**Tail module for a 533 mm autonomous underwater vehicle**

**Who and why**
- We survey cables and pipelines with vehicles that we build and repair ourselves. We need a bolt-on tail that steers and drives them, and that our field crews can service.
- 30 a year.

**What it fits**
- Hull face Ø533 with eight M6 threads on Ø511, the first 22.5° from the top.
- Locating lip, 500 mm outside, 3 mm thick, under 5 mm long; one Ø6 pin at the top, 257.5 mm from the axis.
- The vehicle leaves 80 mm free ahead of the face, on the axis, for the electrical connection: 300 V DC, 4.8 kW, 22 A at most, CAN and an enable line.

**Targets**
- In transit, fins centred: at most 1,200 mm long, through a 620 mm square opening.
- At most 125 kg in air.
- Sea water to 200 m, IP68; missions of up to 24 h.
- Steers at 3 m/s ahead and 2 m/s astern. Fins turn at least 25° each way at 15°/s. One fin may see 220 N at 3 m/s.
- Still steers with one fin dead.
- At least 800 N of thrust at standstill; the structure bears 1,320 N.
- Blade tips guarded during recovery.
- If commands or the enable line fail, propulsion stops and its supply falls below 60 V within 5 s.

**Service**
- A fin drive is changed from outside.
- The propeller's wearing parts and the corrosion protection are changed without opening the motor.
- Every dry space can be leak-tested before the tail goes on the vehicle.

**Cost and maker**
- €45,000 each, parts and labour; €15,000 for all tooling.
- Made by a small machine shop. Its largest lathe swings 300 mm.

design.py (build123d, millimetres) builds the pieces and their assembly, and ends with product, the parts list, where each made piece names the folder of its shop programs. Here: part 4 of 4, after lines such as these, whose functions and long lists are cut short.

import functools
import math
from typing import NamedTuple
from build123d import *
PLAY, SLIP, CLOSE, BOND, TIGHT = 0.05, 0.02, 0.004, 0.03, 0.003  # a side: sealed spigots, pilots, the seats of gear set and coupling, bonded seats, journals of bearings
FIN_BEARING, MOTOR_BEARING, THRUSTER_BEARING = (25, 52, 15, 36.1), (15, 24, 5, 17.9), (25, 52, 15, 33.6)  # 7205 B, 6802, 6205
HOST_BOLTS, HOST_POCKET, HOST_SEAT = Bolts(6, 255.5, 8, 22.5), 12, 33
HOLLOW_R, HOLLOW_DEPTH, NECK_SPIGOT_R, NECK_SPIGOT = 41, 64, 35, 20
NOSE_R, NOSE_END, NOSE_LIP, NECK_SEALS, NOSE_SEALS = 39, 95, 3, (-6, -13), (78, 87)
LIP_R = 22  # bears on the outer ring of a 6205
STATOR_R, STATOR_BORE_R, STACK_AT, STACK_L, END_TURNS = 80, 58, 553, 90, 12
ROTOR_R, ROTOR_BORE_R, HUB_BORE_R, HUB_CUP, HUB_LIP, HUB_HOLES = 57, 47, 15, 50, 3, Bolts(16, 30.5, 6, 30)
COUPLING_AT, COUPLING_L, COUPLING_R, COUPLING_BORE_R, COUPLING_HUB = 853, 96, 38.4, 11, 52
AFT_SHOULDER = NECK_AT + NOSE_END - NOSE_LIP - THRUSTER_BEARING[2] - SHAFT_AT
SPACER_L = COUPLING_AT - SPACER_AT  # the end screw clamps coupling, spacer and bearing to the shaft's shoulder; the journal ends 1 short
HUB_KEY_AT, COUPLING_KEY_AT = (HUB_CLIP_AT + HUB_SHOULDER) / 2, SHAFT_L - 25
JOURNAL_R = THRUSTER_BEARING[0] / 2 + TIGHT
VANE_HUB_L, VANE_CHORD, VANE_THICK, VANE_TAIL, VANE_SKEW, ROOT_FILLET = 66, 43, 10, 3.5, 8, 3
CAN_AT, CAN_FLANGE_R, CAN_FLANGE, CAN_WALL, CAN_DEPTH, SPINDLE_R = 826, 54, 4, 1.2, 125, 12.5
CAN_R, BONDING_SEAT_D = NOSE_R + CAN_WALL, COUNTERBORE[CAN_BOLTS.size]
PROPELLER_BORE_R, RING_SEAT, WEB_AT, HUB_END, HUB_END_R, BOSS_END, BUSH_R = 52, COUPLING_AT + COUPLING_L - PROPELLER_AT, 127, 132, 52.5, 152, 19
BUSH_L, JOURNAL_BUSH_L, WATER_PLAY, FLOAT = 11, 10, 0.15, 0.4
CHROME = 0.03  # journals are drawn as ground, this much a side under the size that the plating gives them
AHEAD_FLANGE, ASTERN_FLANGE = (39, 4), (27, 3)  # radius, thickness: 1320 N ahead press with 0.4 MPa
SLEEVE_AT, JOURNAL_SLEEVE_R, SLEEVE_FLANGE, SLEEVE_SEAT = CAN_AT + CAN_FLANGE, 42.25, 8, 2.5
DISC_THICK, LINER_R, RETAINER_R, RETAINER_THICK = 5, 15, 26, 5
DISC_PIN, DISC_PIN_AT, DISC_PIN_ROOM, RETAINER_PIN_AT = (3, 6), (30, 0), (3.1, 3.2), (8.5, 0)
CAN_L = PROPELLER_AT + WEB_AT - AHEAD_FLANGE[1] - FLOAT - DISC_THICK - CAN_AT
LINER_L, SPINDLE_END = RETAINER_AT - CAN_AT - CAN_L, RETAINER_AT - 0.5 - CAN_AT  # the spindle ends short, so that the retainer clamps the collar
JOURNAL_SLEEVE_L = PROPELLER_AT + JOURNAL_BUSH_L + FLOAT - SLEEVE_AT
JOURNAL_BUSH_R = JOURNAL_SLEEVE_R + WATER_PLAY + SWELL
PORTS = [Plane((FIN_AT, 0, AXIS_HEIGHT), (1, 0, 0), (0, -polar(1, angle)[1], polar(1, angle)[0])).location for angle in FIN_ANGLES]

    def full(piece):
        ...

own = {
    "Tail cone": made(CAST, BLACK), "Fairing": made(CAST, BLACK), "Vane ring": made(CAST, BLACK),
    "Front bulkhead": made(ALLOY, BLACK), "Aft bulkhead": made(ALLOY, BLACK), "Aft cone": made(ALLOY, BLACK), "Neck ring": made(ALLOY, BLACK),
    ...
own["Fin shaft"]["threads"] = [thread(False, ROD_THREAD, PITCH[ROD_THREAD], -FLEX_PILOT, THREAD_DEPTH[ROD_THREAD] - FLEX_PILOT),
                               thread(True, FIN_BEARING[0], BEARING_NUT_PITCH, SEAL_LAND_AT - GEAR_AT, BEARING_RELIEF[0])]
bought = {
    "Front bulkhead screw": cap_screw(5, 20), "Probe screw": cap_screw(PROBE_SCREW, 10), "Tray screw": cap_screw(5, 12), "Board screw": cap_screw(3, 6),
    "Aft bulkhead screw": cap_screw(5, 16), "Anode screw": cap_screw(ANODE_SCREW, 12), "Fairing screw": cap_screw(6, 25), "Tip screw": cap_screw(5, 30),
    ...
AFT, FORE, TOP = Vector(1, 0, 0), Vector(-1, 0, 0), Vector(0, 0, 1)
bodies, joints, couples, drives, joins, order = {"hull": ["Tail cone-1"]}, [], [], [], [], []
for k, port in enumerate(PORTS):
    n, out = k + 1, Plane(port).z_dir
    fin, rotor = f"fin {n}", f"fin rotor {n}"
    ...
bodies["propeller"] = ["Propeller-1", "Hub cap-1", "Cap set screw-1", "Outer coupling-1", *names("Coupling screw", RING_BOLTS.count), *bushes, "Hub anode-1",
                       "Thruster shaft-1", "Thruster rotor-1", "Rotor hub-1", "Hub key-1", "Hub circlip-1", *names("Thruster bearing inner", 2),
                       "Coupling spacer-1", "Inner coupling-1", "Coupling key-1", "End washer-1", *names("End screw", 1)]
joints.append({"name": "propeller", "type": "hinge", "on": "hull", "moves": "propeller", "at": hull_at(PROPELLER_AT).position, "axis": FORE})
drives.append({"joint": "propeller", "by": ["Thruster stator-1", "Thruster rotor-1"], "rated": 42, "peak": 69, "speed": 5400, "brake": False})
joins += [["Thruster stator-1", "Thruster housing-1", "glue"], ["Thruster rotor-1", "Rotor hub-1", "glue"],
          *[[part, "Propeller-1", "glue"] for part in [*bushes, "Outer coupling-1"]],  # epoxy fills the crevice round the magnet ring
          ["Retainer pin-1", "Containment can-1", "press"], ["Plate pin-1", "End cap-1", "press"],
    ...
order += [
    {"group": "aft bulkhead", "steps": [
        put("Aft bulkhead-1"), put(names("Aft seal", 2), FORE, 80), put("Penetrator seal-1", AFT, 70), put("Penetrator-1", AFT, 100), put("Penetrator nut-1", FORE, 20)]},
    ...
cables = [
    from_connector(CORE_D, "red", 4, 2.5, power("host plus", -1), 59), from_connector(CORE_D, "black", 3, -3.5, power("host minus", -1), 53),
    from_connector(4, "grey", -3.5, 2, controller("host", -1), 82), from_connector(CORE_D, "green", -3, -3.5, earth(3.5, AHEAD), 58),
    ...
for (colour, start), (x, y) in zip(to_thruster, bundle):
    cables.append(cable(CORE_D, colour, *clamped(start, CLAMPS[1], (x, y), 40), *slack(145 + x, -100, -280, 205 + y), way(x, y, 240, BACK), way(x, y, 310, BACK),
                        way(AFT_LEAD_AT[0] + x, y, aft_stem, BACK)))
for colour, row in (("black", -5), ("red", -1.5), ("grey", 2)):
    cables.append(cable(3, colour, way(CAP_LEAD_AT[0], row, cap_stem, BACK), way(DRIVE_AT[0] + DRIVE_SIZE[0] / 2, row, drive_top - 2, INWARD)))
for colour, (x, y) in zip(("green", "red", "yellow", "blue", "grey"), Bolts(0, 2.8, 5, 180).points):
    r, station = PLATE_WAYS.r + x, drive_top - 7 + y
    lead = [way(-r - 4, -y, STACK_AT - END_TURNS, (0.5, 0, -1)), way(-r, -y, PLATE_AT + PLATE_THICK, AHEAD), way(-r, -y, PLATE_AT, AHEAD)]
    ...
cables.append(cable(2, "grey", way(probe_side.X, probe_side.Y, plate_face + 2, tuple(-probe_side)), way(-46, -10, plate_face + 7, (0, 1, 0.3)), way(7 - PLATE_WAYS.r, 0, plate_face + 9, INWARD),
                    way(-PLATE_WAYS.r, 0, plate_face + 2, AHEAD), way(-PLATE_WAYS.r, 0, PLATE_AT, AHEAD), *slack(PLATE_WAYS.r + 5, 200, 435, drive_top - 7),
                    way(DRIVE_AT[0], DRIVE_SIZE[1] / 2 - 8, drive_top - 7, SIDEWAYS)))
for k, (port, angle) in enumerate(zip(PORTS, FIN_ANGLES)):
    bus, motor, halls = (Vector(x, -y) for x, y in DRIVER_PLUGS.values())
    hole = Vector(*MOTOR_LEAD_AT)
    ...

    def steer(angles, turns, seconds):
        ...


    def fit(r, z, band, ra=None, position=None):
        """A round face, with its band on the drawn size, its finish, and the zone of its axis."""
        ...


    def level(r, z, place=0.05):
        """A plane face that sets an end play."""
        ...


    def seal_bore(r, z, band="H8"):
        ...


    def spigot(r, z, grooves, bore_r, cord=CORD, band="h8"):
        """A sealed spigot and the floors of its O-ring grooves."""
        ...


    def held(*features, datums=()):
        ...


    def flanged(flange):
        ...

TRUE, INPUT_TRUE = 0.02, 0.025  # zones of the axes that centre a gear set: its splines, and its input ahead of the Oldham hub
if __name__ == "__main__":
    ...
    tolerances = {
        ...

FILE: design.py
        "Thruster shaft": held(fit(JOURNAL_R, 7, "js6"), fit(JOURNAL_R, AFT_SHOULDER + 7, "js6"), fit(HUB_BORE_R - SLIP, HUB_KEY_AT, "h7"),
                               fit(COUPLING_BORE_R - CLOSE, COUPLING_KEY_AT, "h6"), level(JOURNAL_R + 1, AFT_SHOULDER, 0.1), datums=[(JOURNAL_R + 1, THRUSTER_BEARING[2]), (JOURNAL_R, 7)]),
        "Coupling spacer": held(level(JOURNAL_R + 1.5, SPACER_L, 0.02), fit(JOURNAL_R + PLAY, SPACER_L / 2, "H9"), datums=[(JOURNAL_R + 1.5, 0)]),
        "Rotor hub": held(fit(HUB_BORE_R, HUB_CUP + 20, "H7"), fit(ROTOR_BORE_R - BOND, STACK_L / 2, "h8")),
        "Neck ring": held(fit(THRUSTER_BEARING[1] / 2, NOSE_END - 10, "H7"), *spigot(NECK_SPIGOT_R - PLAY, -2, NECK_SEALS, NECK_SPIGOT_R),
                          *spigot(NOSE_R - PLAY, NOSE_END / 2, NOSE_SEALS, NOSE_R), level(LIP_R + 2, NOSE_END - NOSE_LIP), datums=[(NECK_SPIGOT_R + 4, 0), (NECK_SPIGOT_R - PLAY, -2)]),
        "Vane ring": held(fit(NOSE_R, VANE_HUB_L / 2, "H8")),
        "Containment can": held(seal_bore(NOSE_R, 10), fit(CAN_R, CAN_FLANGE + 10, "h8", position=2 * TRUE), fit(SPINDLE_R - SLIP, CAN_L + 10, "h7", position=2 * TRUE),
                                level(DISC_PIN_AT[0] - 5, CAN_L), datums=[(NOSE_R + 3, 0), (NOSE_R, 10)]),
        "Journal sleeve": held(fit(CAN_R + SLIP, SLEEVE_FLANGE, "H8"), fit(JOURNAL_SLEEVE_R - CHROME, JOURNAL_SLEEVE_L - 5, "h7", 0.4)),
        "Thrust collar": held(fit(SPINDLE_R, LINER_L / 2, "H8"), fit(LINER_R - CHROME, LINER_L / 2, "h7", 0.4), {**level(LINER_R + 5, DISC_THICK), "ra": 0.4}, level(SPINDLE_R + 1.2, LINER_L),
                              datums=[(LINER_R + 5, 0), (SPINDLE_R, LINER_L / 2)]),
        "Retainer": held({**level(LINER_R + 5, 0), "ra": 0.4}, datums=[(LINER_R + 5, RETAINER_THICK)]),
        "Propeller": held(fit(PROPELLER_BORE_R, JOURNAL_BUSH_L, "H8"), fit(BUSH_R, WEB_AT + BUSH_L, "H8"), level(BUSH_R + 3, BOSS_END),
                          datums=[(BUSH_R + 3, WEB_AT), (PROPELLER_BORE_R, JOURNAL_BUSH_L)]),
        "Journal bush": held(fit(JOURNAL_BUSH_R, JOURNAL_BUSH_L / 2, "H9"), fit(PROPELLER_BORE_R - BOND, JOURNAL_BUSH_L / 2, "h9")),
        "Thrust bush": flanged(AHEAD_FLANGE), "Astern bush": flanged(ASTERN_FLANGE),
    }

    product = {
        "name": "Tail module of a 533 mm autonomous underwater vehicle",
        "yearly": 30,
        "pieces": {**{name: {"folder": name.lower().replace(" ", "_"), **piece} for name, piece in own.items()}, **{full(name): piece for name, piece in bought.items()}},
        "bodies": bodies, "joins": joins, "joints": joints, "couples": couples, "drives": drives,
        "cables": cables, "order": order, "tolerances": tolerances,
        "show": [steer((25, 25, -25, -25), 2, 1.3), steer((25, -25, -25, 25), 6, 2.5), steer((0, 0, 0, 0), 8, 1.3), steer((-20, -20, 20, 20), 9.5, 1), steer((0, 0, 0, 0), 11, 1)],
        "stands": False, "mounted": ["Tail cone-1"], "part_of": "533 mm autonomous underwater vehicle",
        "spec": {"grams": 113000, "size": [1083, 562, 562], "volts": 300, "watts": 4800, "ip": 68, "depth_m": 200, "mates": [["Tail cone-1", f"PCD {2 * HOST_BOLTS.r:g}"]],
                 "loads": [{"on": "Fin-1", "newtons": 220, "way": list(Plane(PORTS[0]).y_dir), "at": list((PORTS[0] * Pos(0, 0, 300)).position)},
                           {"on": "Propeller-1", "newtons": 1320, "way": list(FORE)}]},
    }
